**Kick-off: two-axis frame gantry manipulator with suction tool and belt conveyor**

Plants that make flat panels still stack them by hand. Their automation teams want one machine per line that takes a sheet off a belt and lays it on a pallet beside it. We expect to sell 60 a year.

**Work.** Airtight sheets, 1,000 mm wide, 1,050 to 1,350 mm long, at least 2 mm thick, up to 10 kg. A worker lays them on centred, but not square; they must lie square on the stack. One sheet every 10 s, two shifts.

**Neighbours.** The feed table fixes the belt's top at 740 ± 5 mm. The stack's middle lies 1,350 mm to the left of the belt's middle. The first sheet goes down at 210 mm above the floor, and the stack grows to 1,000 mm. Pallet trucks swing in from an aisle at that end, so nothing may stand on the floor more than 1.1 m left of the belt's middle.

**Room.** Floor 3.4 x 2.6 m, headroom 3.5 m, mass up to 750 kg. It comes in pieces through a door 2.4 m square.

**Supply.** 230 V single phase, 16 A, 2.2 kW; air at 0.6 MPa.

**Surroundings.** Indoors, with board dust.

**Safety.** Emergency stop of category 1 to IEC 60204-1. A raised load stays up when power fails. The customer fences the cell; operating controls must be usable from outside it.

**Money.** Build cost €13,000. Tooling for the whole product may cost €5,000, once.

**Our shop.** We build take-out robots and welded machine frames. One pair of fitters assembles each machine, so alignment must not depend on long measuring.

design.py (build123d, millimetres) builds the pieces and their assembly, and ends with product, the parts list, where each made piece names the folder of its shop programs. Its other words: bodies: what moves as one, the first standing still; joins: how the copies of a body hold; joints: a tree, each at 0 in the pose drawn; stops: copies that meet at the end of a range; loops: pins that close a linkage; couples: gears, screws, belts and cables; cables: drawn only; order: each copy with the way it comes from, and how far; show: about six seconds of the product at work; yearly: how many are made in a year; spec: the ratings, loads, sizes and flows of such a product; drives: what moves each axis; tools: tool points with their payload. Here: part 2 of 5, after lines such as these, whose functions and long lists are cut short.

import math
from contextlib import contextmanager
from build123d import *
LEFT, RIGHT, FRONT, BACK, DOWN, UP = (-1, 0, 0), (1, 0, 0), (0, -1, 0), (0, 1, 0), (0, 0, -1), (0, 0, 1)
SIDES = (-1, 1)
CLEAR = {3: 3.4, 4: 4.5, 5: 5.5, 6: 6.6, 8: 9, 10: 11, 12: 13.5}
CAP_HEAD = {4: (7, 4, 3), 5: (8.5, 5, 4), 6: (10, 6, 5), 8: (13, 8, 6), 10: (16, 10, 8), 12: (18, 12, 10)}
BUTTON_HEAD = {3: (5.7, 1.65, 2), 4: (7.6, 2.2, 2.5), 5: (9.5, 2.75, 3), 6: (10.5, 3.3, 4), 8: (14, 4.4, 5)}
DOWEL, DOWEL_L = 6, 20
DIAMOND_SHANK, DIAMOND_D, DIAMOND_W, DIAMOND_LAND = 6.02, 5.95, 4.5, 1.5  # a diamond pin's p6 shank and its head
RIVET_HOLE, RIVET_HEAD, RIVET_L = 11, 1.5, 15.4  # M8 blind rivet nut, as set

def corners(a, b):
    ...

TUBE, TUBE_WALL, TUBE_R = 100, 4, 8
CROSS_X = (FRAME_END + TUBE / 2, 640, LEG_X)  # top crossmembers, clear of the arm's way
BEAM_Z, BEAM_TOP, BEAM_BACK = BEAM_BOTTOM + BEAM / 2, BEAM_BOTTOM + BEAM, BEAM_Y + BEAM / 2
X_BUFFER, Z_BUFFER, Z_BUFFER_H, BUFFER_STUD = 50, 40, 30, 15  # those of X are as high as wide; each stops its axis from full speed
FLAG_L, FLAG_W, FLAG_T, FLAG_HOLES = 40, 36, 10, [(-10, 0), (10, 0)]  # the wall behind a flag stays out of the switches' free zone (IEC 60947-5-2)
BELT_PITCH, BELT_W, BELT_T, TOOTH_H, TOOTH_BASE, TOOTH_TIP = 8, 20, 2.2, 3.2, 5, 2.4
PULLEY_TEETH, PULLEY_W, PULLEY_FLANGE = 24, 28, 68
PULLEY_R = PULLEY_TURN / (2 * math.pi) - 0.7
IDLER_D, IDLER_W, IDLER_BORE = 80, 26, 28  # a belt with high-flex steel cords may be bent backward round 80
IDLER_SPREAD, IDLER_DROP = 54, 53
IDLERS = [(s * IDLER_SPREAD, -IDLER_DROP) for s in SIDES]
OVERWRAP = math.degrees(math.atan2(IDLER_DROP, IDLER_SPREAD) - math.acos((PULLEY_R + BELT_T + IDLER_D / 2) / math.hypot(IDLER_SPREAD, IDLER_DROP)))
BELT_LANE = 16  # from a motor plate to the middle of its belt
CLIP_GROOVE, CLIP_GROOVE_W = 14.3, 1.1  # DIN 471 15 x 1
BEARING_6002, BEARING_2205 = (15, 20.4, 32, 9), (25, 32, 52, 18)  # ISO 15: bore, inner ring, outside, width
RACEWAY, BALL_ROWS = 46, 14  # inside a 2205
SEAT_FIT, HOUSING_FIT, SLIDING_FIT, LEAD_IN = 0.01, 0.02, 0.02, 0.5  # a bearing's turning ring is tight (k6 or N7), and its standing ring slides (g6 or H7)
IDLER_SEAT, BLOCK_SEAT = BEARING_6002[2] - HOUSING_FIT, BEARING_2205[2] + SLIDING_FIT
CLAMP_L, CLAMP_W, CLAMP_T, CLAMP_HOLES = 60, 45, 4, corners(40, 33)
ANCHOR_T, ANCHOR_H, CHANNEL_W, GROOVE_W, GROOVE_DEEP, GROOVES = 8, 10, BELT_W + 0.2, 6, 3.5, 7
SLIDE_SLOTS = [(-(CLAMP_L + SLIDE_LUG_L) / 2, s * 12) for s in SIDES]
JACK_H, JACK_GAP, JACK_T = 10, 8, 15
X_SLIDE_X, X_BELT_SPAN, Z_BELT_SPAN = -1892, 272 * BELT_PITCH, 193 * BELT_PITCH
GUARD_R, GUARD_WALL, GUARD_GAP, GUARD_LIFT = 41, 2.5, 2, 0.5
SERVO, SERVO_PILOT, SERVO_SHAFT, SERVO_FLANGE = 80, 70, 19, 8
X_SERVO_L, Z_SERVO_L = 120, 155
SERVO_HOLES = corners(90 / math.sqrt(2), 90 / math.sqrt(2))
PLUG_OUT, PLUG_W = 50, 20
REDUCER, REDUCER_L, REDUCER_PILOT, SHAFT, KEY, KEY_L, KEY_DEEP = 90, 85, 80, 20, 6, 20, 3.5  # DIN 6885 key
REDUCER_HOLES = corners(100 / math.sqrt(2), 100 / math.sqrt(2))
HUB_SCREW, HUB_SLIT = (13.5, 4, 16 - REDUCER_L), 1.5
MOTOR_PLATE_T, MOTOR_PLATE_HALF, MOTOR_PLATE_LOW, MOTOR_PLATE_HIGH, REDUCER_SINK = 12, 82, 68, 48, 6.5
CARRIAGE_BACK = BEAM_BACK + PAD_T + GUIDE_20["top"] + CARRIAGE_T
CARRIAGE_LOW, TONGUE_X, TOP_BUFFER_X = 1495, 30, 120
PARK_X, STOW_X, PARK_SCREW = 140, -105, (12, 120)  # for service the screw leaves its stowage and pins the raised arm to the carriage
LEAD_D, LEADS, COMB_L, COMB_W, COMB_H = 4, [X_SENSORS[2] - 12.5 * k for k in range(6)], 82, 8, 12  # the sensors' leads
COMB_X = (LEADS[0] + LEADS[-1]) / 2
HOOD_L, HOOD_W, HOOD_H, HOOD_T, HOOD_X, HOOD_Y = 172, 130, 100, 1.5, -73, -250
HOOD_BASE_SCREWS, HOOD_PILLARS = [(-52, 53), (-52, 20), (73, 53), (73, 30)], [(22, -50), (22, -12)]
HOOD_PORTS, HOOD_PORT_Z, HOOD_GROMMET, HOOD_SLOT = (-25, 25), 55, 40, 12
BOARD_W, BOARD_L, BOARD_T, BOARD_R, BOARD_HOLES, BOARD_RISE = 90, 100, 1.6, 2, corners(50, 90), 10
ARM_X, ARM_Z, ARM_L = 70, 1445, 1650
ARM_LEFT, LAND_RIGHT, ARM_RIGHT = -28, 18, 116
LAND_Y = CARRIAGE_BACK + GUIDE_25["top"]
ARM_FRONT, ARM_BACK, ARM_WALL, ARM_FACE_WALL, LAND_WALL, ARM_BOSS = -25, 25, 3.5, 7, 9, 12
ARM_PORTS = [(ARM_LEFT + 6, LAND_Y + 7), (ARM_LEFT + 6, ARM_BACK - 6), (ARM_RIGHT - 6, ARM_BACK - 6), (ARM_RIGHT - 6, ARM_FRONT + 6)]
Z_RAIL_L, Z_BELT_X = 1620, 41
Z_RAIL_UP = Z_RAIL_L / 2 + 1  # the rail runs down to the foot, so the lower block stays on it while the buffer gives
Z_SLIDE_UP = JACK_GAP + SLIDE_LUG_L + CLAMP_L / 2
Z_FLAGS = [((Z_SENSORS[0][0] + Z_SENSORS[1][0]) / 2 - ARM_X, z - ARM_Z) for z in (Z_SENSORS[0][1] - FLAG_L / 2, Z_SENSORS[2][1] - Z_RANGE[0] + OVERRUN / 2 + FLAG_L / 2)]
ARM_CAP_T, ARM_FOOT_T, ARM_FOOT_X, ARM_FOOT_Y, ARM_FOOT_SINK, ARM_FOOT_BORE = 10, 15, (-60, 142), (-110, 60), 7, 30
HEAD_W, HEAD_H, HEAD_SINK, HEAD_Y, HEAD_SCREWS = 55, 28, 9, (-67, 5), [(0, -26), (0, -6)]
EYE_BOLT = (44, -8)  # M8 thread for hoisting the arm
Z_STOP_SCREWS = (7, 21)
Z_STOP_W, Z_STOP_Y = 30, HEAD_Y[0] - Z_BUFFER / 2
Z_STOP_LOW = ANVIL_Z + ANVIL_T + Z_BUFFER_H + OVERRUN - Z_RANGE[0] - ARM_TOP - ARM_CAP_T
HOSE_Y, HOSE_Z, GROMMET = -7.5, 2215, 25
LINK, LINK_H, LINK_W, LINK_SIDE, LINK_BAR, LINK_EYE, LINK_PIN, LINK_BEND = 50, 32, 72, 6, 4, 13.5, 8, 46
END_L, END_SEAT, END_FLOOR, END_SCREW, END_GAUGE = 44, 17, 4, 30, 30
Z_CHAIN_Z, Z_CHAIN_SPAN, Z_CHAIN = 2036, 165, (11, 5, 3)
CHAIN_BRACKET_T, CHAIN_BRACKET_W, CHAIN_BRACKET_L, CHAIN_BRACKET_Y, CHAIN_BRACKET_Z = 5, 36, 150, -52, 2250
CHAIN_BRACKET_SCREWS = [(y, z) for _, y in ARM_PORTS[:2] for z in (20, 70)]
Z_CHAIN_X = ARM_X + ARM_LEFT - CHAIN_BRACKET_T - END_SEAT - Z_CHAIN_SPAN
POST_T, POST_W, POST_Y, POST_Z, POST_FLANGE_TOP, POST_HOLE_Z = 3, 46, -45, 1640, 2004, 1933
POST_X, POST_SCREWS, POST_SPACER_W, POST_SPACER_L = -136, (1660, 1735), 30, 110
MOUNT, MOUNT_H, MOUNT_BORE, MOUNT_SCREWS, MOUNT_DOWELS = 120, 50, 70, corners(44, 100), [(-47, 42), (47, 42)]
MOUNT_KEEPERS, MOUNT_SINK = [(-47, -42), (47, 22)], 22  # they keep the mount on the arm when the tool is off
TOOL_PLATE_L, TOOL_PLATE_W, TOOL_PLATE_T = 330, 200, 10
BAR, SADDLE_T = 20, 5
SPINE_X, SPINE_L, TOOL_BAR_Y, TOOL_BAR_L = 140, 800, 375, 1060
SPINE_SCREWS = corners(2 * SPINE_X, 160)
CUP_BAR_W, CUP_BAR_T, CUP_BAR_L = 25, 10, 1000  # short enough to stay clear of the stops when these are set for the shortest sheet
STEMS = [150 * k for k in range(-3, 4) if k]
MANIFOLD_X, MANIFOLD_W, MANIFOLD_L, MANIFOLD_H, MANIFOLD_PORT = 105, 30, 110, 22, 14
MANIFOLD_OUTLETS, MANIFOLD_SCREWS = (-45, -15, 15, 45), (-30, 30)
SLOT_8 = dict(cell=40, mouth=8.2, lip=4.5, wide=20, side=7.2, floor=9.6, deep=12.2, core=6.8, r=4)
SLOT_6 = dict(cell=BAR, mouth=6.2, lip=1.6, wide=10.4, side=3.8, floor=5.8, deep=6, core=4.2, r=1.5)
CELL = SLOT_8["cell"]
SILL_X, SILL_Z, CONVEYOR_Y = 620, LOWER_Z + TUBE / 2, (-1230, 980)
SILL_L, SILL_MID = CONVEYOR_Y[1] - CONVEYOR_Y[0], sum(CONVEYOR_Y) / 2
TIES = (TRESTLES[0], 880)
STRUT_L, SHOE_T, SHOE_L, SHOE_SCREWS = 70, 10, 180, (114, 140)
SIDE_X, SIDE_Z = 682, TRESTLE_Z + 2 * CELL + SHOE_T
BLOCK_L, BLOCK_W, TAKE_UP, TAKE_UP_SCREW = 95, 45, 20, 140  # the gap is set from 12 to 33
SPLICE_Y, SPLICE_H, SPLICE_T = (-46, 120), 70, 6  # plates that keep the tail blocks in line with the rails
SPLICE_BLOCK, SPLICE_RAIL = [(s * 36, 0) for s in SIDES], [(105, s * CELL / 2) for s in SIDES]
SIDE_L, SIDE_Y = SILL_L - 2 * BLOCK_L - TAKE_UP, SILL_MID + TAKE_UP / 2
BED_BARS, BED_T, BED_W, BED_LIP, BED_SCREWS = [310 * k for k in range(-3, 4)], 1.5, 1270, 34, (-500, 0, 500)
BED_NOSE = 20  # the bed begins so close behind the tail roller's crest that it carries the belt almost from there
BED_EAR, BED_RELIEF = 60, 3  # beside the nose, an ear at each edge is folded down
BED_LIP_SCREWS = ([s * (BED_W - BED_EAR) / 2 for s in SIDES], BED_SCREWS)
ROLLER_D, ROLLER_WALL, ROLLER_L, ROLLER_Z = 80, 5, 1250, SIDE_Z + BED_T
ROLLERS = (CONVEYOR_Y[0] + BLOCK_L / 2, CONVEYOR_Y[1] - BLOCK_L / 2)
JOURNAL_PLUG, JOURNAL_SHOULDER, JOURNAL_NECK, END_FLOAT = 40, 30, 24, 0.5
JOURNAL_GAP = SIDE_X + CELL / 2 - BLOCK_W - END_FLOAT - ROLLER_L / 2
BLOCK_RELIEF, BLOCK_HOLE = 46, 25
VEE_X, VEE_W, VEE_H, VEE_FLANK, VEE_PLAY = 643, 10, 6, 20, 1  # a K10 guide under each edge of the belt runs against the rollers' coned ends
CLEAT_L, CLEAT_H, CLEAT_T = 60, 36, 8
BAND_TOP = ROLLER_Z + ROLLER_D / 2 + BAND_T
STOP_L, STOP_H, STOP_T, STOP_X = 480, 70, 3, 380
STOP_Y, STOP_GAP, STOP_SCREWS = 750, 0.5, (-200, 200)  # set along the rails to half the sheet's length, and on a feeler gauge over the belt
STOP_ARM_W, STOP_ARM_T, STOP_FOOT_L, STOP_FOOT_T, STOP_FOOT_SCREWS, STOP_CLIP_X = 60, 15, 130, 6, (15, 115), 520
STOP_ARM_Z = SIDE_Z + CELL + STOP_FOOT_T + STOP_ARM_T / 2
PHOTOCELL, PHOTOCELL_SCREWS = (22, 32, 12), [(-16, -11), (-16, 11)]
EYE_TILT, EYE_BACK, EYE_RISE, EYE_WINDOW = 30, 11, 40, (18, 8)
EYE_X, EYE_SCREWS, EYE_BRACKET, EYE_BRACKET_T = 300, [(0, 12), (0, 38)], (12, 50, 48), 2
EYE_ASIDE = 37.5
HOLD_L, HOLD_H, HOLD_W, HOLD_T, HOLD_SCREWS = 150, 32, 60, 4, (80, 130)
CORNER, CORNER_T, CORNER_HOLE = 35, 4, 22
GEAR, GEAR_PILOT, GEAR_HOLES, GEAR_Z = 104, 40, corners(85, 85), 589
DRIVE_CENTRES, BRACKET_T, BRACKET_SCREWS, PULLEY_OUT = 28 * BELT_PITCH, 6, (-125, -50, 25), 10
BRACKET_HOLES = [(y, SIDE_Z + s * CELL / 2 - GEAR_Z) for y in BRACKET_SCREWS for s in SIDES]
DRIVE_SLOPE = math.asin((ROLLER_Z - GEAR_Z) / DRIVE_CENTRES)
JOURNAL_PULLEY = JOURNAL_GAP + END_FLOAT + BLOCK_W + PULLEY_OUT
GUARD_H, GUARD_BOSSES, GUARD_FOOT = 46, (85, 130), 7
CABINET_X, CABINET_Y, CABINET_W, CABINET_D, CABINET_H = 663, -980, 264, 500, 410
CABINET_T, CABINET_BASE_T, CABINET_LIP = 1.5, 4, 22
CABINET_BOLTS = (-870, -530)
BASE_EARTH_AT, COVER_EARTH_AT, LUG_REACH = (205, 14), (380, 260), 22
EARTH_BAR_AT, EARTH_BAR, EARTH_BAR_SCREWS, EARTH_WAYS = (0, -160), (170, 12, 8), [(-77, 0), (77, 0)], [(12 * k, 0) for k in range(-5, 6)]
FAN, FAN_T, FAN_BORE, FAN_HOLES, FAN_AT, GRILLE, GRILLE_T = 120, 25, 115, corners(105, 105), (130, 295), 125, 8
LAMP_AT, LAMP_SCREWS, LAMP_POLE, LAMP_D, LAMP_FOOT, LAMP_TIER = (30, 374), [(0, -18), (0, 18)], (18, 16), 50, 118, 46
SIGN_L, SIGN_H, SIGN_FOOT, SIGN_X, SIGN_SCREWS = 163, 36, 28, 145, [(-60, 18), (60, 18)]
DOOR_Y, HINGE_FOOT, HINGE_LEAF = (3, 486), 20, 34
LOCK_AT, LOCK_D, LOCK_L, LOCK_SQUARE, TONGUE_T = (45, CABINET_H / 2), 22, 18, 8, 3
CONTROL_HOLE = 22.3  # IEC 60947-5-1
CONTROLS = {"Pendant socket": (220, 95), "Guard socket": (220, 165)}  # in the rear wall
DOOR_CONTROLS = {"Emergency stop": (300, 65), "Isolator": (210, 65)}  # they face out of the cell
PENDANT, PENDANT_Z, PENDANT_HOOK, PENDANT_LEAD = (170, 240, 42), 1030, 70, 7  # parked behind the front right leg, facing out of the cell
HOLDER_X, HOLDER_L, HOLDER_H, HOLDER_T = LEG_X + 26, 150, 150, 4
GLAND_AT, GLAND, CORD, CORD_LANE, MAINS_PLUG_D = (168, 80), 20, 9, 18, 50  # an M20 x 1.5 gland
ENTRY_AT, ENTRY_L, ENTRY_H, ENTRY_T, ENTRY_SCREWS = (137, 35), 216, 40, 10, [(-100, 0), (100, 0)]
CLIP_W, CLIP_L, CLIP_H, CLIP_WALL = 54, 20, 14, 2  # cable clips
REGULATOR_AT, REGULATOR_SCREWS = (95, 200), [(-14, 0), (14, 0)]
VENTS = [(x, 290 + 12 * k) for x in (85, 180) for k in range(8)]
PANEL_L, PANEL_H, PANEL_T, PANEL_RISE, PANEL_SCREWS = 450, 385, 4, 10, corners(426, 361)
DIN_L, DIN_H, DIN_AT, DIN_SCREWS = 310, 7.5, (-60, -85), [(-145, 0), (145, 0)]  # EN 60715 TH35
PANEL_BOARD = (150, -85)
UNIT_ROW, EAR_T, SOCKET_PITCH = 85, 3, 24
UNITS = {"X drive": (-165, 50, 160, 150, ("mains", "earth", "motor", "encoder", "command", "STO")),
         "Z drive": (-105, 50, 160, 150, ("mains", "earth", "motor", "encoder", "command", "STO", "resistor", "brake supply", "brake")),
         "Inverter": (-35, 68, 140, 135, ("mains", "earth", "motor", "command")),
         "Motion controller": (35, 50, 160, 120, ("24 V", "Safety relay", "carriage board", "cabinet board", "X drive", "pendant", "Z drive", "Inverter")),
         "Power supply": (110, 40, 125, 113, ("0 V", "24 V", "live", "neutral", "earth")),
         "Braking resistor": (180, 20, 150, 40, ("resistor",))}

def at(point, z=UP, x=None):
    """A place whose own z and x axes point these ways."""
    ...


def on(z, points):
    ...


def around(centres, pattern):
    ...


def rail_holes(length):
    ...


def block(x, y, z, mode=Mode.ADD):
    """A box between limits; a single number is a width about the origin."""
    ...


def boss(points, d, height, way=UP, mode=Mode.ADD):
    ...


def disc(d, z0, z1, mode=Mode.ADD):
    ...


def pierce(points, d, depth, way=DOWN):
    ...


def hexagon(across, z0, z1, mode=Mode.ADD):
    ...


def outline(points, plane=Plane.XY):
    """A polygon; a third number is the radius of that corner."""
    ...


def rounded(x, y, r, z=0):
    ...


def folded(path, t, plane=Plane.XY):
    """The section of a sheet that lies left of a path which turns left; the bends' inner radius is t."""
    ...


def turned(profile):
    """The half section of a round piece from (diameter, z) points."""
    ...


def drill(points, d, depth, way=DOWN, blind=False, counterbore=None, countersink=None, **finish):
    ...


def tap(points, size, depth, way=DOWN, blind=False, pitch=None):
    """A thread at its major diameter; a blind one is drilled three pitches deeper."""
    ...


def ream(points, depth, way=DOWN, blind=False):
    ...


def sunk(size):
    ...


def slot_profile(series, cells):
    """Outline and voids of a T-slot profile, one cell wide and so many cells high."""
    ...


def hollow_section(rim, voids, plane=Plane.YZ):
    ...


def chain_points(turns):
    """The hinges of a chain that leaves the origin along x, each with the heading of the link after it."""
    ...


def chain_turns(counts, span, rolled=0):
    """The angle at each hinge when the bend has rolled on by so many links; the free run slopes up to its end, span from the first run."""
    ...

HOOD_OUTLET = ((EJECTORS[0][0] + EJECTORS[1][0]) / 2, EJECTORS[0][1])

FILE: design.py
def make_junction_hood():
    x, y, top, t = HOOD_L / 2, HOOD_W / 2, HOOD_H + HOOD_T, HOOD_T
    with BuildPart() as hood:
        extrude(folded([(x, 0), (x, top), (-x, top), (-x, 0)], t, Plane.XZ), amount=y - 2 * t - 0.5, both=True)
        extrude(folded([(y, 0), (y, top), (-y, top), (-y, 0)], t, Plane.YZ), amount=x - 2 * t - 0.5, both=True)
        pierce(on(top, HOOD_PILLARS), CLEAR[5], t)
        pierce(on(top, [HOOD_OUTLET]), HOOD_GROMMET, t)
        pierce([(x, v, HOOD_PORT_Z) for v in HOOD_PORTS], HOOD_GROMMET, t, LEFT)
        with Locations(*[(0, v) for v in HOOD_PORTS]):  # the hood lifts off its hose and cable
            block((x - t, x), HOOD_SLOT, (0, HOOD_PORT_Z), Mode.SUBTRACT)
        with Locations((COMB_X - HOOD_X, 0)):  # way in for the sensors' leads
            block(COMB_L + 1, (y - t, y), (0, COMB_H), Mode.SUBTRACT)
    return hood.part


def make_chain_post():
    """Its origin is the outer corner of the angle, at the lower end."""
    x, height = POST_X - (Z_CHAIN_X - END_SEAT - POST_T), Z_CHAIN_Z - POST_Z
    with BuildPart() as post:
        extrude(folded([(0, LINK_W / 2 - POST_Y), (0, 0), (POST_W, 0)], POST_T), amount=POST_FLANGE_TOP - POST_Z)
        block((0, POST_T), (3 * POST_T, LINK_W / 2 - POST_Y), (0, height - 10))
        pierce([(x, 0, z - POST_Z) for z in POST_SCREWS], CLEAR[6], POST_T, BACK)
        pierce([(x, 0, POST_HOLE_Z - POST_Z)], GROMMET, POST_T, BACK)
        pierce([(0, s * END_GAUGE / 2 - POST_Y, height - END_SCREW) for s in SIDES], CLEAR[4], POST_T, RIGHT)
    return post.part


def make_post_spacer():
    depth = POST_Y - CARRIAGE_BACK
    with BuildPart() as spacer:
        block((0, POST_SPACER_L), POST_SPACER_W, (0, depth))
        drill([(z - POST_Z, 0, depth) for z in POST_SCREWS], CLEAR[6], depth)
    return spacer.part


def make_io_board():
    with BuildPart() as board:
        extrude(rounded(BOARD_W, BOARD_L, BOARD_R), amount=BOARD_T)
        pierce(on(BOARD_T, BOARD_HOLES), 3.2, BOARD_T)
    return board.part


# ---------------------------------------------------------------- arm

def arm_section(stock=0):
    """Outline and voids of the extrusion; the rail's land may carry stock for milling."""
    x0, x1, wall, b, web = ARM_LEFT, ARM_RIGHT, ARM_WALL, ARM_BOSS, LAND_RIGHT - ARM_FACE_WALL
    back, floor, face = ARM_BACK - wall, LAND_Y + LAND_WALL, ARM_FRONT + ARM_FACE_WALL
    rim = [(x0, LAND_Y - stock), (LAND_RIGHT, LAND_Y - stock), (LAND_RIGHT, ARM_FRONT, 1), (x1, ARM_FRONT, 2), (x1, ARM_BACK, 2), (x0, ARM_BACK, 2)]
    duct = [(x0 + wall, LAND_Y + b + 1), (x0 + b, LAND_Y + b + 1), (x0 + b, floor), (web, floor), (web, back), (x0 + b, back), (x0 + b, ARM_BACK - b), (x0 + wall, ARM_BACK - b)]
    room = [(web + wall, face), (x1 - b, face), (x1 - b, ARM_FRONT + b), (x1 - wall, ARM_FRONT + b), (x1 - wall, ARM_BACK - b), (x1 - b, ARM_BACK - b), (x1 - b, back), (web + wall, back)]
    return rim, [[(x, y, 1.5) for x, y in void] for void in (duct, room)]


def make_arm():
    on_face = lambda up, pattern: [(Z_BELT_X + v, ARM_FRONT, up + u) for u, v in pattern]
    with BuildPart() as arm:
        extrude(hollow_section(*arm_section(), Plane.XY), amount=ARM_L)
        tap([(0, LAND_Y, Z_RAIL_UP + z) for z in rail_holes(Z_RAIL_L)], 6, LAND_WALL, BACK)
        tap(on_face(Z_SLIDE_UP, SLIDE_SLOTS) + on_face(Z_SLIDE_UP + Z_BELT_SPAN, CLAMP_HOLES), 5, ARM_FACE_WALL, BACK)
        tap([(x, ARM_FRONT, z + u) for x, z in Z_FLAGS for u, _ in FLAG_HOLES], 4, ARM_FACE_WALL, BACK)
        tap(on(0, ARM_PORTS), 6, 19, UP, blind=True)
        tap(on(ARM_L, ARM_PORTS), 6, 19, blind=True)
        tap([(ARM_LEFT, y, CHAIN_BRACKET_Z + z - ARM_Z) for y, z in CHAIN_BRACKET_SCREWS], 4, 8, RIGHT, blind=True)
        drill([(ARM_LEFT, HOSE_Y, HOSE_Z - ARM_Z)], GROMMET, ARM_WALL, RIGHT)
        drill([(PARK_X - ARM_X, ARM_BACK, BEAM_Z - ARM_Z)], CLEAR[PARK_SCREW[0]], ARM_BACK - ARM_FRONT, FRONT)
    return arm.part


def make_arm_cap():
    with BuildPart() as cap:
        extrude(rounded((ARM_LEFT - 2, ARM_RIGHT + 2), (LAND_Y - 2, ARM_BACK + 2), 4), amount=ARM_CAP_T)
        drill(on(ARM_CAP_T, ARM_PORTS), CLEAR[6], ARM_CAP_T, countersink=sunk(6))
        tap(on(ARM_CAP_T, [*HEAD_SCREWS, EYE_BOLT]), 8, ARM_CAP_T)
    return cap.part


def make_arm_head():
    with BuildPart() as head:
        block(HEAD_W, HEAD_Y, (0, HEAD_H))
        drill(on(HEAD_H, HEAD_SCREWS), CLEAR[8], HEAD_H, counterbore=(15, HEAD_SINK))
        tap([(0, HEAD_Y[0], z) for z in Z_STOP_SCREWS], 6, 17, BACK, blind=True)
    return head.part


def make_stop_block():
    with BuildPart() as stop:
        block(Z_STOP_W, Z_BUFFER, (Z_STOP_LOW, HEAD_H))
        drill([(0, -Z_BUFFER / 2, z) for z in Z_STOP_SCREWS], CLEAR[6], Z_BUFFER, BACK)
    return stop.part


Z_JACK = (Z_BELT_X, ARM_FRONT - JACK_H)


def make_arm_foot():
    t = ARM_FOOT_T
    with BuildPart() as foot:
        extrude(outline([(ARM_FOOT_X[0], -MOUNT / 2, 8), (-20, ARM_FOOT_Y[0], 8), (TOP_BUFFER_X - ARM_X + 20, ARM_FOOT_Y[0], 8), (ARM_FOOT_X[1], LAND_Y, 8), (ARM_FOOT_X[1], ARM_FOOT_Y[1], 8), (ARM_FOOT_X[0], ARM_FOOT_Y[1], 3)]), amount=t)
        pierce([(0, HOSE_Y, t)], ARM_FOOT_BORE, t)
        drill(on(0, ARM_PORTS), CLEAR[6], t, UP, counterbore=(11, ARM_FOOT_SINK))
        drill(on(0, [Z_JACK]), CLEAR[8], t, UP)
        tap(on(0, MOUNT_SCREWS + MOUNT_KEEPERS), 8, t, UP)
        ream(on(0, MOUNT_DOWELS), t, UP)
    return foot.part


Z_CHAIN_END = Z_CHAIN_Z + chain_points(chain_turns(Z_CHAIN, Z_CHAIN_SPAN))[-1][0]


def make_chain_bracket():
    """x runs up the arm from the bracket's lower end, y is the arm's; its flange shields the chain's end."""
    t = CHAIN_BRACKET_T
    with BuildPart() as bracket:
        extrude(folded([(CHAIN_BRACKET_Y, CHAIN_BRACKET_W), (CHAIN_BRACKET_Y, 0), (ARM_BACK, 0)], t, Plane.YZ), amount=CHAIN_BRACKET_L)
        drill([(z, y, t) for y, z in CHAIN_BRACKET_SCREWS], CLEAR[4], t)
        tap([(Z_CHAIN_END - END_SCREW - CHAIN_BRACKET_Z, s * END_GAUGE / 2, t) for s in SIDES], 4, t)
    return bracket.part


# ---------------------------------------------------------------- tool

def make_tool_mount():
    with BuildPart() as mount:
        block(MOUNT, MOUNT, (0, MOUNT_H))
        pierce([(0, 0, MOUNT_H)], MOUNT_BORE, MOUNT_H)
        drill(on(MOUNT_H, MOUNT_SCREWS), CLEAR[8], MOUNT_H)
        drill(on(MOUNT_H, [Z_JACK]), 16, MOUNT_H)  # a key reaches the belt's jack screw
        ream(on(MOUNT_H, MOUNT_DOWELS), 12, blind=True)
        ream(on(0, MOUNT_DOWELS), 12, UP, blind=True)
        drill(on(0, MOUNT_KEEPERS), CLEAR[8], MOUNT_H, UP, counterbore=(15, MOUNT_SINK))
        for s in SIDES:  # ways out for the vacuum tubes
            drill([(s * MOUNT / 2, HOSE_Y, MANIFOLD_PORT)], 20, 31, (-s, 0, 0))
    return mount.part


def make_tool_plate():
    t = TOOL_PLATE_T
    with BuildPart() as plate:
        extrude(rounded(TOOL_PLATE_L, TOOL_PLATE_W, 15), amount=t)
        pierce([(0, 0, t)], MOUNT_BORE, t)
        pierce(on(t, [Z_JACK]), 16, t)
        drill(on(t, MOUNT_SCREWS), CLEAR[8], t)
        ream(on(t, MOUNT_DOWELS), t)
        drill(on(t, SPINE_SCREWS), CLEAR[5], t)
        tap([(s * MANIFOLD_X, y, t) for s in SIDES for y in MANIFOLD_SCREWS], 4, t)
    return plate.part


def make_tool_spine():
    with BuildPart() as spine:
        extrude(hollow_section(*slot_profile(SLOT_6, 2)), amount=SPINE_L / 2, both=True)
    return spine.part


def make_tool_bar():
    with BuildPart() as bar:
        extrude(hollow_section(*slot_profile(SLOT_6, 1)), amount=TOOL_BAR_L / 2, both=True)
        drill([(s * SPINE_X, 0, BAR / 2) for s in SIDES], CLEAR[5], BAR)
    return bar.part


def make_saddle():
    """It bridges a tool bar's slot under a screw's head."""
    with BuildPart() as saddle:
        extrude(rounded(BAR, BAR, 2), amount=SADDLE_T)
        pierce([(0, 0, SADDLE_T)], CLEAR[5], SADDLE_T)
    return saddle.part


def make_cup_bar():
    with BuildPart() as bar:
        block(CUP_BAR_L, CUP_BAR_W, (-CUP_BAR_T, 0))
        tap([(y, 0, 0) for y in STEMS], 10, CUP_BAR_T, pitch=1)
        drill([(s * TOOL_BAR_Y, 0, 0) for s in SIDES], CLEAR[5], CUP_BAR_T)
    return bar.part


# ---------------------------------------------------------------- conveyor

def make_sill():
    ends = [y - SILL_MID for y in TIES]
    with BuildPart() as sill:
        extrude(hollow_section(*slot_profile(SLOT_8, 2)), amount=SILL_L / 2, both=True)
        drill([(x, -CELL / 2, s * CELL / 2) for x in ends for s in SIDES], CLEAR[8], CELL, BACK)
    return sill.part


def tap_cores(length, cells, depth):
    for s in SIDES:
        tap([(s * length / 2, 0, CELL * (k - (cells - 1) / 2)) for k in range(cells)], 8, depth, (-s, 0, 0), blind=True)


def make_sill_tie():
    with BuildPart() as tie:
        extrude(hollow_section(*slot_profile(SLOT_8, 2)), amount=SILL_X - CELL / 2, both=True)
        tap_cores(2 * SILL_X - CELL, 2, 23)
    return tie.part


def make_strut():
    with BuildPart() as strut:
        extrude(hollow_section(*slot_profile(SLOT_8, 1)), amount=STRUT_L)
        tap([(STRUT_L, 0, 0)], 8, 23, LEFT, blind=True)
    return strut.part


def make_trestle_bar():
    with BuildPart() as bar:
        extrude(hollow_section(*slot_profile(SLOT_8, 1)), amount=SIDE_X + CELL / 2, both=True)
        drill([(s * x, 0, CELL / 2) for s in SIDES for x in (SILL_X, SIDE_X)], CLEAR[8], CELL)
    return bar.part


def make_side_rail():
    with BuildPart() as rail:
        extrude(hollow_section(*slot_profile(SLOT_8, 2)), amount=SIDE_L / 2, both=True)
        drill([(y, -CELL / 2, CELL / 2) for y in BED_BARS], CLEAR[8], CELL, BACK)
        tap_cores(SIDE_L, 2, 33)
    return rail.part


def make_bed_bar():
    with BuildPart() as bar:
        extrude(hollow_section(*slot_profile(SLOT_8, 1)), amount=SIDE_X - CELL / 2, both=True)
        for s in SIDES:  # room for the belt's guides
            block((s * BED_W / 2, s * SIDE_X), CELL, (CELL / 2 - VEE_H, CELL / 2), Mode.SUBTRACT)
        tap_cores(2 * SIDE_X - CELL, 1, 25)
    return bar.part


def make_slider_bed():
    # The bed is closed, as the belt must slip under a sheet that lies at the stops
    end = BED_BARS[-1] + CELL / 2 + BED_T
    between, root = BED_W - 2 * BED_EAR, 2 * BED_T + BED_RELIEF / 2 - end
    with BuildPart() as bed:
        extrude(folded([(end, -BED_LIP), (end, BED_T), (-end, BED_T), (-end, -BED_LIP)], BED_T, Plane.YZ), amount=BED_W / 2, both=True)
        block(between, (-end, root), (-BED_LIP, BED_T), Mode.SUBTRACT)
        extrude(rounded(between - 2 * BED_RELIEF, (ROLLERS[0] + BED_NOSE - SIDE_Y, 0), 6), amount=BED_T)
        pierce([(s * (between - BED_RELIEF) / 2, root, BED_T) for s in SIDES], BED_RELIEF, BED_T)
        for s, places in zip(SIDES, BED_LIP_SCREWS):
            pierce([(x, s * end, -CELL / 2) for x in places], CLEAR[6], BED_T, (0, -s, 0))
    return bed.part


def make_shoe():
    with BuildPart() as shoe:
        block((-CELL / 2, SHOE_L - CELL / 2), CELL, (0, SHOE_T))
        tap([(0, 0, SHOE_T)], 8, SHOE_T)
        drill([(x, 0, SHOE_T) for x in SHOE_SCREWS], CLEAR[6], SHOE_T)
    return shoe.part


def make_bearing_block():
    """The bearing's axis is z; the face toward the roller is z = 0."""
    seat, wide = BLOCK_SEAT, BEARING_2205[3]
    with BuildPart() as housing:
        block(BLOCK_L, (-CELL - BED_T, CELL - BED_T), (-BLOCK_W, 0))
        revolve(turned([(0, 0), (seat + 2 * LEAD_IN, 0), (seat, -LEAD_IN), (seat, -wide), (BLOCK_RELIEF, -wide), (BLOCK_RELIEF, -wide - 1), (0, -wide - 1)]), Axis.Z, mode=Mode.SUBTRACT)
        drill([(0, 0, 0)], BLOCK_HOLE, BLOCK_W)
        for s in SIDES:
            drill([(s * BLOCK_L / 2, k * CELL / 2 - BED_T, CELL / 2 - BLOCK_W) for k in SIDES], CLEAR[8], BLOCK_L / 2, (-s, 0, 0))
        tap(on(-BLOCK_W, around([(0, -BED_T)], SPLICE_BLOCK)), 6, 16, UP, blind=True)
    return housing.part


def make_splice_plate():
    with BuildPart() as plate:
        extrude(rounded(SPLICE_Y, SPLICE_H, 6), amount=SPLICE_T)
        pierce(on(SPLICE_T, SPLICE_BLOCK + SPLICE_RAIL), CLEAR[6], SPLICE_T)
    return plate.part


def make_roller_tube():
    with BuildPart() as tube:  # cold-drawn tube with an H9 bore
        disc(ROLLER_D, -ROLLER_L / 2, ROLLER_L / 2)
        disc(ROLLER_D - 2 * ROLLER_WALL, -ROLLER_L / 2, ROLLER_L / 2, Mode.SUBTRACT)
    return tube.part


def journal_profile(driven):
    """From the outer end over bearing seat, guide cone and flange to the plug that is welded into the tube; the tube ends against the flange, at z = 0."""
    seat, plug, c = BEARING_2205[0] + SEAT_FIT, ROLLER_D - 2 * ROLLER_WALL - 0.1, LEAD_IN
    end, tip, shaft = JOURNAL_GAP + BEARING_2205[3], JOURNAL_PULLEY + PULLEY_W - 1, SHAFT - 0.02
    flange, deep = VEE_X - VEE_W / 2 - VEE_PLAY - ROLLER_L / 2, VEE_H + 1
    cone = flange + deep * math.tan(math.radians(VEE_FLANK))
    nose = [(shaft - 2 * c, tip), (shaft, tip - c), (shaft, JOURNAL_PULLEY), (JOURNAL_NECK, JOURNAL_PULLEY)] if driven else []
    return nose + [(JOURNAL_NECK, end), (seat, end - c), (seat, JOURNAL_GAP), (JOURNAL_SHOULDER, JOURNAL_GAP), (JOURNAL_SHOULDER, cone), (ROLLER_D - 2 * deep, cone),
                   (ROLLER_D, flange), (ROLLER_D, 0), (plug, 0), (plug, 1 - JOURNAL_PLUG), (plug - 2, -JOURNAL_PLUG)]


def make_journal():
    profile = journal_profile(False)
    with BuildPart() as journal:
        revolve(turned([(0, profile[0][1]), *profile, (0, -JOURNAL_PLUG)]), Axis.Z)
    return journal.part


def make_drive_journal():
    profile = journal_profile(True)
    with BuildPart() as journal:
        revolve(turned([(0, profile[0][1]), *profile, (0, -JOURNAL_PLUG)]), Axis.Z)
        with BuildSketch(Plane.YZ.offset(SHAFT / 2 - KEY_DEEP)):  # DIN 6885 keyway
            with Locations((0, JOURNAL_PULLEY + PULLEY_W / 2)):
                SlotOverall(KEY_L, KEY, rotation=90)
        extrude(amount=KEY, mode=Mode.SUBTRACT)
        tap([(0, 0, profile[0][1])], 8, 16, blind=True)
    return journal.part


def make_cleat():
    with BuildPart() as cleat:
        extrude(rounded(CLEAT_L, CLEAT_H, 4), amount=CLEAT_T)
        pierce([(0, 0, CLEAT_T)], CLEAR[8], CLEAT_T)
    return cleat.part


def make_stop_plate():
    """Its origin is the middle of its lower edge; x runs outward, and the sheet's two faces are alike."""
    window = EYE_RISE - (EYE_BACK + STOP_T / 2) * math.tan(math.radians(EYE_TILT)) - STOP_GAP
    with BuildPart() as plate:
        extrude(rounded(STOP_L, (0, STOP_H), 4), amount=STOP_T)
        with BuildSketch():
            with Locations(*[(x, STOP_ARM_Z - BAND_TOP - STOP_GAP) for x in STOP_SCREWS]):
                SlotCenterToCenter(3, CLEAR[5], rotation=90)
            with Locations((EYE_X + EYE_ASIDE - STOP_X, window)):
                SlotOverall(*EYE_WINDOW, rotation=90)
        extrude(amount=STOP_T, mode=Mode.SUBTRACT)
    return plate.part


def make_stop_arm():
    """It reaches from a side rail over the belt, whose middle is x = 0; the left one is turned over."""
    tip, root, heel, t = STOP_X - STOP_L / 2 + 10, SIDE_X - CELL / 2, SIDE_X + CELL / 2, STOP_ARM_T
    with BuildPart() as arm:
        extrude(outline([(tip, 0, 3), (heel, 0, 3), (heel, STOP_FOOT_L, 3), (root, STOP_FOOT_L, 3), (root - STOP_ARM_W, STOP_ARM_W, 20), (tip, STOP_ARM_W, 10)]), amount=t)
        drill([(SIDE_X, y, t) for y in STOP_FOOT_SCREWS], CLEAR[6], t)
        tap(on(t, around([(EYE_X, 0)], EYE_SCREWS)), 4, t)
        tap([(STOP_X + x, 0, t / 2) for x in STOP_SCREWS], 5, 11, BACK, blind=True)
    return arm.part


def make_stop_foot():
    with BuildPart() as foot:
        extrude(rounded(CELL, (0, STOP_FOOT_L), 3), amount=STOP_FOOT_T)
        pierce([(0, y, STOP_FOOT_T) for y in STOP_FOOT_SCREWS], CLEAR[6], STOP_FOOT_T)
    return foot.part


def photocell_seat(side):
    """Where a photocell lies on its bracket, with x along the light; the left bracket is turned round."""
    tilt, rise = math.radians(EYE_TILT), BAND_TOP + EYE_RISE - STOP_ARM_Z - STOP_ARM_T / 2
    return at((EYE_ASIDE - PHOTOCELL[2] / 2, side * (EYE_BACK - EYE_BRACKET[1] / 2), rise), RIGHT, (0, -side * math.cos(tilt), -math.sin(tilt)))


def make_photocell_bracket():
    (toe, length, height), wall, t = EYE_BRACKET, EYE_ASIDE - PHOTOCELL[2] / 2, EYE_BRACKET_T
    with BuildPart() as bracket:
        extrude(folded([(-toe, 0), (wall, 0), (wall, height)], t, Plane.XZ), amount=length / 2, both=True)
        pierce(on(t, around([(0, -length / 2)], EYE_SCREWS)), CLEAR[4], t)
        tap([tuple((photocell_seat(s) * Pos(*p)).position) for s in SIDES for p in PHOTOCELL_SCREWS], 3, t, LEFT)
    return bracket.part


def make_hold_down():
    with BuildPart() as angle:
        extrude(folded([(0, HOLD_H), (0, 0), (HOLD_L, 0)], HOLD_T, Plane.XZ), amount=HOLD_W / 2, both=True)
        pierce([(x, 0, HOLD_T) for x in HOLD_SCREWS], CLEAR[8], HOLD_T)
        pierce([(0, 0, CELL / 2 - RIVET_HEAD)], CLEAR[6], HOLD_T, RIGHT)
    return angle.part


def make_gearmotor_bracket():
    slot, top, first, last = BRACKET_HOLES[0][1], BRACKET_HOLES[1][1] + 15, BRACKET_SCREWS[0] - 12, BRACKET_SCREWS[-1] + 12
    with BuildPart() as bracket:
        extrude(outline([(-60, -55, 6), (60, -55, 6), (130, 40, 6), (130, slot + 15, 6), (last, slot + 15, 6), (last, top, 6), (first, top, 6), (first, slot - 25, 6)]), amount=BRACKET_T)
        pierce([(0, 0, BRACKET_T)], GEAR_PILOT + 0.3, BRACKET_T)
        pierce(on(BRACKET_T, GEAR_HOLES), CLEAR[8], BRACKET_T)
        pierce(on(BRACKET_T, BRACKET_HOLES), CLEAR[6], BRACKET_T)  # it slides along the rail's two slots to tension the belt
        tap([(s * math.cos(DRIVE_SLOPE), s * math.sin(DRIVE_SLOPE), BRACKET_T) for s in GUARD_BOSSES], 5, BRACKET_T)
    return bracket.part


def make_belt_guard():
    bosses = [(s, 0) for s in GUARD_BOSSES]
    with BuildPart() as guard:
        for radius, height, mode in ((GUARD_R, GUARD_H, Mode.ADD), (GUARD_R - GUARD_WALL, GUARD_H - GUARD_WALL, Mode.SUBTRACT)):
            with BuildSketch():
                with Locations((DRIVE_CENTRES / 2, 0)):
                    SlotCenterToCenter(DRIVE_CENTRES, 2 * radius)
            extrude(amount=height, mode=mode)
        chamfer(guard.edges().group_by(Axis.Z)[-1], 1)
        boss(on(0, bosses), 16, GUARD_H - GUARD_WALL)
        pierce(on(GUARD_H, bosses), sunk(5) + 0.4, GUARD_H - GUARD_FOOT - 0.2)
        with Locations(*on(GUARD_FOOT + 0.2, bosses)):
            CounterSinkHole(CLEAR[5] / 2, sunk(5) / 2 + 0.2, counter_sink_angle=90)
    return guard.part


# ---------------------------------------------------------------- cabinet

def make_cabinet_base():
    t = CABINET_BASE_T
    with BuildPart() as base:
        extrude(rounded((CROSS_X[1] - 14 - CABINET_X, CABINET_W), (0, CABINET_D), 3), amount=-t)
        pierce([(x - CABINET_X, y - CABINET_Y, 0) for x in CROSS_X[1:] for y in CABINET_BOLTS], CLEAR[8], t)
    return base.part

def make_cabinet_shell():
    w, d, t = CABINET_W, CABINET_D, CABINET_T
    front = lambda points: [(x, 0, z) for x, z in points]
    rear = lambda points: [(x, d, z) for x, z in points]
    with BuildPart() as shell:
        extrude(folded([(w, d - CABINET_LIP), (w, d), (0, d), (0, 0), (w, 0), (w, CABINET_LIP)], t), amount=CABINET_H)
        pierce(front([FAN_AT]), FAN_BORE, t, BACK)
        pierce(front(around([FAN_AT], FAN_HOLES) + around([LAMP_AT], LAMP_SCREWS)), CLEAR[4], t, BACK)
        pierce(front([LAMP_AT]), 12, t, BACK)
        pierce(rear(around([ENTRY_AT], ENTRY_SCREWS) + around([REGULATOR_AT], REGULATOR_SCREWS)), CLEAR[4], t, FRONT)
        pierce(rear(CONTROLS.values()), CONTROL_HOLE, t, FRONT)
        pierce(rear([GLAND_AT]), GLAND + 0.3, t, FRONT)
        with BuildSketch(Plane.XZ.offset(-d)):
            with Locations(ENTRY_AT):
                RectangleRounded(182, 22, 4)
            with Locations(*VENTS):
                SlotOverall(80, 5)
        extrude(amount=t, mode=Mode.SUBTRACT)
        pierce([(0, d / 2 + y, CABINET_H / 2 + z) for y, z in PANEL_SCREWS], 7.1, t, RIGHT)  # for M5 clinch standoffs
    return shell.part


def make_cabinet_roof():
    with BuildPart() as roof:
        extrude(rounded((0, CABINET_W), (0, CABINET_D), 2 * CABINET_T), amount=CABINET_T)
        pierce(on(CABINET_T, around([(SIGN_X, 0)], SIGN_SCREWS)), 5.4, CABINET_T)
    return roof.part


def make_cabinet_cover():
    """The door in the cabinet's outer side, hinged at its rear edge."""
    with BuildPart() as cover:
        extrude(rounded(DOOR_Y, (0, CABINET_H), 4), amount=CABINET_T)
        pierce(on(CABINET_T, [*DOOR_CONTROLS.values(), LOCK_AT]), CONTROL_HOLE, CABINET_T)
    return cover.part


def make_pendant_holder():
    """The pendant's hook drops into the notch in its upper edge."""
    middle = PENDANT[0] / 2 + 10
    with BuildPart() as holder:
        extrude(outline([(0, -HOLDER_H), (HOLDER_L, -HOLDER_H, 10), (HOLDER_L, 10, 10), (0, 10)]), amount=HOLDER_T)
        block((middle - 31, middle + 31), (0, 10), (0, HOLDER_T), Mode.SUBTRACT)
    return holder.part


def unit_screws(height):
    return [(0, s * (height / 2 + 7)) for s in SIDES]


def make_mounting_panel():
    t = PANEL_T
    with BuildPart() as panel:
        extrude(rounded(PANEL_L, PANEL_H, 5), amount=t)
        pierce(on(t, PANEL_SCREWS), CLEAR[5], t)
        tap(on(t, [p for x, _, h, *_ in UNITS.values() for p in around([(x, UNIT_ROW)], unit_screws(h))]), 4, t)
        tap(on(t, around([DIN_AT], DIN_SCREWS) + around([EARTH_BAR_AT], EARTH_BAR_SCREWS)), 4, t)
        tap(on(t, around([PANEL_BOARD], BOARD_HOLES)), 3, t)
    return panel.part


def make_name_plate():
    with BuildPart() as sign:
        extrude(folded([(0, SIGN_H), (0, 0), (SIGN_FOOT, 0)], CABINET_T, Plane.YZ), amount=SIGN_L / 2, both=True)
        pierce(on(CABINET_T, SIGN_SCREWS), CLEAR[4], CABINET_T)
    return sign.part


# ---------------------------------------------------------------- bought: fasteners

def shank(size, length):
    tip = min(0.12 * size, 0.6)
    return [(0, -length), (size - 2 * tip, -length), (size, tip - length)]


def make_cap_screw(size, length):
    d, h, key = CAP_HEAD[size]
    with BuildPart() as screw:
        revolve(turned(shank(size, length) + [(size, 0), (d, 0), (d, 0.9 * h), (d - 0.2 * h, h), (0, h)]), Axis.Z)
        hexagon(key, 0.45 * h, h, Mode.SUBTRACT)
    return screw.part


def make_button_screw(size, length):
    d, h, key = BUTTON_HEAD[size]
    with BuildPart() as screw:
        revolve(outline([(a / 2, z) for a, z in shank(size, length)] + [(size / 2, 0), (d / 2, 0), (d / 2, h, 0.85 * h), (0, h)], Plane.XZ), Axis.Z)
        hexagon(key, 0.4 * h, h, Mode.SUBTRACT)
    return screw.part


def make_sunk_screw(size, length):
    d = sunk(size)
    with BuildPart() as screw:
        revolve(turned(shank(size, length) + [(size, (size - d) / 2), (d, 0), (0, 0)]), Axis.Z)
        hexagon(BUTTON_HEAD[size][2], -0.44 * size, 0, Mode.SUBTRACT)
    return screw.part


def make_nut(size, across, height):
    with BuildPart() as nut:
        hexagon(across, 0, height)
        disc(size, 0, height, Mode.SUBTRACT)
    return nut.part


def make_lock_nut():
    with BuildPart() as nut:
        hexagon(7, 0, 3.2)
        disc(6.6, 3.2, 5)
        chamfer(nut.edges().sort_by(Axis.Z)[-1], 0.5)
        disc(4, 0, 5, Mode.SUBTRACT)
    return nut.part


def make_rivet_nut():
    """As set: its neck is folded to a collar behind the tube's wall."""
    collar, thread = -TUBE_WALL - 2, 8 - RIVET_L
    with BuildPart() as nut:
        revolve(turned([(9, RIVET_HEAD), (16, RIVET_HEAD), (16, 0), (RIVET_HOLE, 0), (RIVET_HOLE, -TUBE_WALL), (15, -TUBE_WALL), (15, collar),
                        (RIVET_HOLE, collar), (RIVET_HOLE, -RIVET_L), (8, -RIVET_L), (8, thread), (9, thread)]), Axis.Z)
    return nut.part


def make_ring(bore, outside, height):
    with BuildPart() as ring:
        disc(outside, 0, height)
        disc(bore, 0, height, Mode.SUBTRACT)
    return ring.part


def make_inner_ring(bore, race, outside, width):
    return make_ring(bore, race, width)


def make_outer_ring(bore, race, outside, width):
    return make_ring(race + 0.1, outside, width)


def ball_rows(play):
    """The room that a self-aligning bearing's two rows of balls take in its spherical raceway."""
    width = BEARING_2205[3]
    with BuildPart() as rows:  # the balls are drawn as one with the inner ring
        with Locations((0, 0, width / 2)):
            Sphere(RACEWAY / 2 + play)
            Cylinder(RACEWAY, BALL_ROWS + 2 * play, mode=Mode.INTERSECT)
    return rows.part


def make_aligning_inner_ring():
    ring, balls = make_inner_ring(*BEARING_2205), ball_rows(0)
    with BuildPart() as inner:
        add([ring, balls])
        disc(BEARING_2205[0], 0, BEARING_2205[3], Mode.SUBTRACT)
    return inner.part


def make_aligning_outer_ring():
    ring, raceway = make_outer_ring(*BEARING_2205), ball_rows(0.1)
    with BuildPart() as outer:
        add(ring)
        add(raceway, mode=Mode.SUBTRACT)
    return outer.part


def make_hammer_nut(size, length, width, under, bevel, rib):
    x, neck = length / 2, width / 2
    with BuildPart() as nut:
        half = [(x - bevel, -under), (x, bevel - under), (x, 0), (neck, 0), (neck, rib)]
        extrude(outline(half + [(-u, v) for u, v in half[::-1]], Plane.YZ), amount=width / 2, both=True)
        disc(size, -under, rib, Mode.SUBTRACT)
    return nut.part


def make_clinch_nut():
    with BuildPart() as nut:
        revolve(turned([(4, -0.9), (5.4, -0.9), (5.4, 0), (7.9, 0), (7.9, 2), (4, 2)]), Axis.Z)
    return nut.part


def make_earth_stud():
    with BuildPart() as stud:
        disc(6, 0, 16)
        chamfer(stud.edges().sort_by(Axis.Z)[-1], 0.6)
        disc(14, 0, 1)  # bare seat for the lug
    return stud.part


def make_earth_lug():
    with BuildPart() as lug:
        disc(12, 0, 1)
        block((0, LUG_REACH - 8), 5, (0, 1))
        boss([(LUG_REACH, 0, 3.2)], 6, 10, LEFT)
        pierce([(LUG_REACH, 0, 3.2)], 4, 10, LEFT)
        disc(6.4, 0, 1, Mode.SUBTRACT)
    return lug.part


def make_earth_bar():
    length, width, height = EARTH_BAR
    with BuildPart() as bar:  # its clamping screws are left out
        block(length, width, (0, height))
        pierce(on(height, EARTH_WAYS), 4.5, height - 2)
        pierce(on(height, EARTH_BAR_SCREWS), CLEAR[4], height)
    return bar.part


def make_pillar(size, across, length, stud):
    with BuildPart() as pillar:
        hexagon(across, 0, length)
        disc(size, -stud, 0)
        disc(size, length - 2 * size - 1, length, Mode.SUBTRACT)
    return pillar.part


def make_dowel():
    with BuildPart() as dowel:
        disc(DOWEL, 0, DOWEL_L)
        chamfer(dowel.edges().filter_by(GeomType.CIRCLE), 0.6)
    return dowel.part


def make_diamond_pin():
    """The lower half is pressed in; the head is relieved along x, and bears on two lands."""
    land = math.sqrt(DIAMOND_D ** 2 - DIAMOND_LAND ** 2) / 2
    apex = land * DIAMOND_W / (DIAMOND_W - DIAMOND_LAND)
    with BuildPart() as pin:
        disc(DIAMOND_SHANK, 0, DOWEL_L / 2)
        disc(DIAMOND_D, DOWEL_L / 2, DOWEL_L)
        rims = pin.edges().filter_by(GeomType.CIRCLE).sort_by(Axis.Z)
        chamfer([rims[0], rims[-1]], 0.6)
        with BuildSketch(Plane.XY.offset(DOWEL_L / 2)):
            Circle(DOWEL)
            Polygon((DIAMOND_W / 2, 0), (0, apex), (-DIAMOND_W / 2, 0), (0, -apex), align=None, mode=Mode.SUBTRACT)
        extrude(amount=DOWEL_L / 2, mode=Mode.SUBTRACT)
    return pin.part


def make_key():
    with BuildPart() as key:
        with BuildSketch(Plane.YZ):
            SlotOverall(KEY_L, KEY, rotation=90)
        extrude(amount=KEY)
    return key.part


def make_circlip():
    with BuildPart() as clip:
        with BuildSketch():
            with Locations((0, 0.45)):
                Circle(CLIP_GROOVE / 2 + 1.75)
            with Locations((-3.3, -8.3), (3.3, -8.3)):
                Circle(1.8)
                Circle(0.85, mode=Mode.SUBTRACT)
            Circle(CLIP_GROOVE / 2, mode=Mode.SUBTRACT)
            Rectangle(3.3, CLIP_GROOVE, align=(Align.CENTER, Align.MAX), mode=Mode.SUBTRACT)
        extrude(amount=1)
    return clip.part


def make_corner_bracket():
    with BuildPart() as bracket:
        extrude(outline([(0, 0), (CORNER, 0), (CORNER, CORNER_T), (CORNER_T, CORNER), (0, CORNER)], Plane.XZ), amount=15, both=True)
        block((CORNER_T, CORNER), 24, (CORNER_T, CORNER), Mode.SUBTRACT)
        pierce([(CORNER_HOLE, 0, CORNER_T)], CLEAR[6], CORNER_T)
        pierce([(0, 0, CORNER_HOLE)], CLEAR[6], CORNER_T, RIGHT)
    return bracket.part


def make_profile_cap():
    with BuildPart() as cap:
        extrude(rounded(CELL, 2 * CELL, SLOT_8["r"]), amount=4)
        chamfer(cap.edges().group_by(Axis.Z)[-1], 1)
        boss([(0, s * CELL / 2, 0) for s in SIDES], SLOT_8["core"], 10, DOWN)
    return cap.part


def make_grommet(hole, panel):
    bore, rim = hole - 6, hole + 4
    with BuildPart() as grommet:
        revolve(turned([(bore, 2), (rim - 2, 2), (rim, 0), (hole, 0), (hole, -panel), (rim - 2, -panel), (hole - 1, -panel - 2), (bore, -panel - 2)]), Axis.Z)
    return grommet.part


def make_cable_clip():
    """The cables pass along y."""
    with BuildPart() as clip:
        block(CLIP_W, CLIP_L, (0, CLIP_H))
        fillet(clip.edges().filter_by(Axis.Y).group_by(Axis.Z)[-1], 3)
        block(CLIP_W - 2 * CLIP_WALL, CLIP_L, (CLIP_WALL, CLIP_H - CLIP_WALL), Mode.SUBTRACT)
        block((0, CLIP_W), CLIP_L, (CLIP_WALL, CLIP_WALL + 1), Mode.SUBTRACT)  # it springs open here
    return clip.part


def make_lead_grommet():
    with BuildPart() as comb:
        block(COMB_L, COMB_W, (0, COMB_H))
        pierce([(x - COMB_X, -COMB_W / 2, COMB_H / 2) for x in LEADS], LEAD_D, COMB_W, BACK)
        with Locations(*[(x - COMB_X, 0) for x in LEADS]):
            block(1, COMB_W, (COMB_H / 2, COMB_H), Mode.SUBTRACT)
    return comb.part


def make_buffer(size, height):
    with BuildPart() as buffer:
        disc(size, 0, height)
        fillet(buffer.edges().sort_by(Axis.Z)[-1], 3)
        disc(8, -BUFFER_STUD, 0)
    return buffer.part


# ---------------------------------------------------------------- bought: guides and drives

def rail_section(guide, play=0):
    w, n, h = guide["w"] / 2 + play, guide["waist"] / 2 + play, guide["h"]
    half = [(w, -play), (w, 0.45 * h), (n, 0.58 * h), (n, 0.68 * h), (w, 0.8 * h), (w, 0.95 * h + play), (w - 0.05 * h, h + play)]
    return outline(half + [(-y, z) for y, z in half[::-1]], Plane.YZ)


def make_rail(guide, length):
    with BuildPart() as rail:
        extrude(rail_section(guide), amount=length / 2, both=True)
        chamfer(rail.faces().filter_by(Axis.X).edges(), LEAD_IN)
        with Locations(*[(x, 0, guide["h"]) for x in rail_holes(length)]):
            CounterBoreHole((guide["screw"] + 1) / 2, guide["head"] / 2, guide["sink"])
    return rail.part


def make_ball_block(guide):
    with BuildPart() as carriage:
        block(guide["steel"], guide["wide"], (guide["gap"], guide["top"]))
        chamfer(carriage.edges().filter_by(Axis.X).group_by(Axis.Z)[-1], 0.6)
        block(guide["long"], guide["wide"] - 1.5, (guide["gap"], guide["top"] - 1.5))  # end caps with their wipers
        extrude(rail_section(guide, 0.15), amount=guide["long"], both=True, mode=Mode.SUBTRACT)
        pierce(on(guide["top"], guide["holes"]), guide["screw"], guide["deep"])
    return carriage.part


def servo_plugs(length):
    """Where the cables of motor, encoder and, on the longer servo, brake enter their keyed plugs."""
    return [(PLUG_OUT, PLUG_W / 2, z) for z in (-32, 14 - length, 50 - length)[:2 + (length == Z_SERVO_L)]]


def make_servo(length):
    """The flange's face is z = 0, the shaft points up."""
    with BuildPart() as servo:
        extrude(rounded(SERVO, SERVO, 5), amount=28 - length)
        with Locations(*on(0, corners(SERVO, SERVO))):  # the corners are open for the screws
            block(28, 28, (-length, -SERVO_FLANGE), Mode.SUBTRACT)
        disc(SERVO - 6, -length, 28 - length)  # encoder cap
        fillet(servo.edges().sort_by(Axis.Z)[0], 5)
        disc(SERVO_PILOT - 0.03, 0, 3)
        for x, _, z in servo_plugs(length):
            block((30, x + 9), PLUG_W, (z - 10, z + 10))
        pierce(on(0, SERVO_HOLES), CLEAR[6], SERVO_FLANGE)
        disc(SERVO_SHAFT + 0.1, 20 - length, 3, Mode.SUBTRACT)
        disc(41, -80, -15, Mode.SUBTRACT)
    return servo.part


def make_servo_rotor(length):
    with BuildPart() as rotor:
        disc(SERVO_SHAFT, 20.1 - length, 35)
        disc(40, -79.9, -15.1)
    return rotor.part


def make_reducer():
    """The output flange's face is z = 0."""
    with BuildPart() as housing:
        extrude(rounded(REDUCER, REDUCER, 8), amount=-13)
        disc(SERVO, -REDUCER_L, 0)
        extrude(rounded(SERVO, SERVO, 5, -REDUCER_L), amount=28)
        revolve(turned([(0, 0), (REDUCER_PILOT - 0.03, 0), (REDUCER_PILOT - 0.03, 2.5), (REDUCER_PILOT - 1, 3), (0, 3)]), Axis.Z)
        revolve(turned([(0, 3), (25.1, 3), (25.1, -25), (58, -25), (58, -42), (40, -42), (40, 4 - REDUCER_L), (SERVO_PILOT, 4 - REDUCER_L), (SERVO_PILOT, -REDUCER_L), (0, -REDUCER_L)]), Axis.Z, mode=Mode.SUBTRACT)
        pierce(on(0, REDUCER_HOLES), 6, 13)
        pierce(on(-REDUCER_L, SERVO_HOLES), 6, 15, UP)
        pierce([HUB_SCREW], 10, SERVO, BACK)  # a key reaches the hub's screw
    return housing.part


def keyed_end(z):
    """A shaft end for a pulley that begins at z, with its keyway and centre thread."""
    disc(SHAFT, z, z + PULLEY_W - 1)
    with BuildSketch(Plane.YZ.offset(SHAFT / 2 - KEY_DEEP)) as keyway:
        with Locations((0, z + PULLEY_W / 2)):
            SlotOverall(KEY_L, KEY, rotation=90)
    extrude(keyway.sketch, amount=KEY, mode=Mode.SUBTRACT)
    pierce([(0, 0, z + PULLEY_W - 1)], 8, 16)


REDUCER_PULLEY = MOTOR_PLATE_T + BELT_LANE - PULLEY_W / 2


def make_reducer_output():
    with BuildPart() as carrier:
        disc(57, -40, -25.1)
        disc(25, -25.1, REDUCER_PULLEY)
        keyed_end(REDUCER_PULLEY)
        disc(12.2, -40, -28, Mode.SUBTRACT)
    return carrier.part


def make_reducer_input():
    with BuildPart() as sun:
        disc(39.8, 8 - REDUCER_L, -42.1)  # clamping hub
        disc(12, -42.1, -28.1)
        disc(SERVO_SHAFT, 8 - REDUCER_L, 36 - REDUCER_L, Mode.SUBTRACT)
        block((0, 20), HUB_SLIT, (8 - REDUCER_L, 36 - REDUCER_L), Mode.SUBTRACT)
        pierce([HUB_SCREW], 7.5, 20, BACK)
        pierce([HUB_SCREW], CLEAR[4], HUB_SCREW[1], FRONT)
        pierce([HUB_SCREW], 4, 25, FRONT)
    return sun.part


def make_pulley():
    with BuildPart() as pulley:
        with BuildSketch():
            Circle(PULLEY_R - 0.03)
            with PolarLocations(PULLEY_R - 0.7, PULLEY_TEETH):
                Circle(2.9, mode=Mode.SUBTRACT)
        extrude(amount=PULLEY_W / 2, both=True)
        disc(PULLEY_FLANGE, -PULLEY_W / 2, 2 - PULLEY_W / 2)
        disc(PULLEY_FLANGE, PULLEY_W / 2 - 2, PULLEY_W / 2)
        disc(SHAFT, -PULLEY_W / 2, PULLEY_W / 2, Mode.SUBTRACT)
        block((0, SHAFT / 2 + 2.8), KEY, PULLEY_W, Mode.SUBTRACT)
    return pulley.part


def belt_teeth(places):
    """Teeth at (x, y, angle): each stands on the belt's land and points along its own -x."""
    with BuildSketch() as teeth:
        with Locations(*[Location((x, y), angle) for x, y, angle in places]):
            Polygon((0.5, -TOOTH_BASE / 2), (0.5, TOOTH_BASE / 2), (-TOOTH_H, TOOTH_TIP / 2), (-TOOTH_H, -TOOTH_TIP / 2), align=None)
    return teeth.sketch


def make_open_belt(span):
    """The taut run from clamp to clamp, teeth down."""
    # It is drawn straight on under the loop that the carriage draws out of it
    first, last = -(GROOVES // 2), span // BELT_PITCH + GROOVES // 2
    tooth = [(-TOOTH_BASE / 2, 0), (-TOOTH_TIP / 2, -TOOTH_H), (TOOTH_TIP / 2, -TOOTH_H), (TOOTH_BASE / 2, 0)]
    x0, x1 = (first - 0.5) * BELT_PITCH, (last + 0.5) * BELT_PITCH
    teeth = [(k * BELT_PITCH + x, z) for k in range(first, last + 1) for x, z in tooth]
    with BuildPart() as belt:
        extrude(outline([(x0, BELT_T), (x0, 0), *teeth, (x1, 0), (x1, BELT_T)], Plane.XZ.offset(-BELT_W / 2)), amount=BELT_W)
    return belt.part


def make_belt_loop():
    """The part of an open belt that rises between the idlers and wraps two thirds of the pulley."""
    step, leave = 360 / PULLEY_TEETH, 180 - OVERWRAP
    polar = lambda r, angle, centre=(0, 0): (centre[0] + r * math.cos(math.radians(angle)), centre[1] + r * math.sin(math.radians(angle)))
    land, extra = IDLER_D / 2 + BELT_T, int(OVERWRAP // step)
    with BuildPart() as loop:
        with BuildSketch():
            with BuildLine():
                for on_pulley, on_idler in ((PULLEY_R, land), (PULLEY_R + BELT_T, IDLER_D / 2)):
                    ThreePointArc(*[polar(on_pulley, a) for a in (90, 45, -OVERWRAP)])
                    Line(polar(on_pulley, -OVERWRAP), polar(on_idler, leave, IDLERS[1]))
                    ThreePointArc(*[polar(on_idler, a, IDLERS[1]) for a in (leave, 210, 260)])
                Line((0, PULLEY_R), (0, PULLEY_R + BELT_T))
                Line(*[polar(r, 260, IDLERS[1]) for r in (IDLER_D / 2, land)])
            make_face()
            turns = [leave + math.degrees(k * BELT_PITCH / land) for k in range(7)]
            add(belt_teeth([(*polar(land, a, IDLERS[1]), a + 180) for a in turns]
                           + [(*polar(k * BELT_PITCH, 90 - OVERWRAP, polar(land, leave, IDLERS[1])), -OVERWRAP) for k in (1, 2)]))
            mirror(about=Plane.YZ)
            add(belt_teeth([(*polar(PULLEY_R, k * step), k * step) for k in range(-extra, PULLEY_TEETH // 2 + extra + 1)]))
            with Locations((0, 0.05 - IDLER_DROP - IDLER_D / 2)):
                Rectangle(2 * IDLER_SPREAD, 2 * BELT_T, align=(Align.CENTER, Align.MAX), mode=Mode.SUBTRACT)
        extrude(amount=BELT_W / 2, both=True)
    return loop.part


def make_endless_belt():
    r, step = PULLEY_R, 360 / PULLEY_TEETH
    wraps = [(DRIVE_CENTRES * (abs(a) < 90), a) for k in range(1, PULLEY_TEETH // 2) for a in (k * step - 90, k * step + 90)]
    with BuildPart() as belt:
        with BuildSketch():
            with Locations((DRIVE_CENTRES / 2, 0)):
                SlotCenterToCenter(DRIVE_CENTRES, 2 * (r + BELT_T))
                SlotCenterToCenter(DRIVE_CENTRES, 2 * r, mode=Mode.SUBTRACT)
            add(belt_teeth([(x + r * math.cos(math.radians(a)), r * math.sin(math.radians(a)), a) for x, a in wraps]
                           + [(k * BELT_PITCH, s * r, 90 * s) for s in SIDES for k in range(DRIVE_CENTRES // BELT_PITCH + 1)]))
        extrude(amount=BELT_W / 2, both=True)
    return belt.part
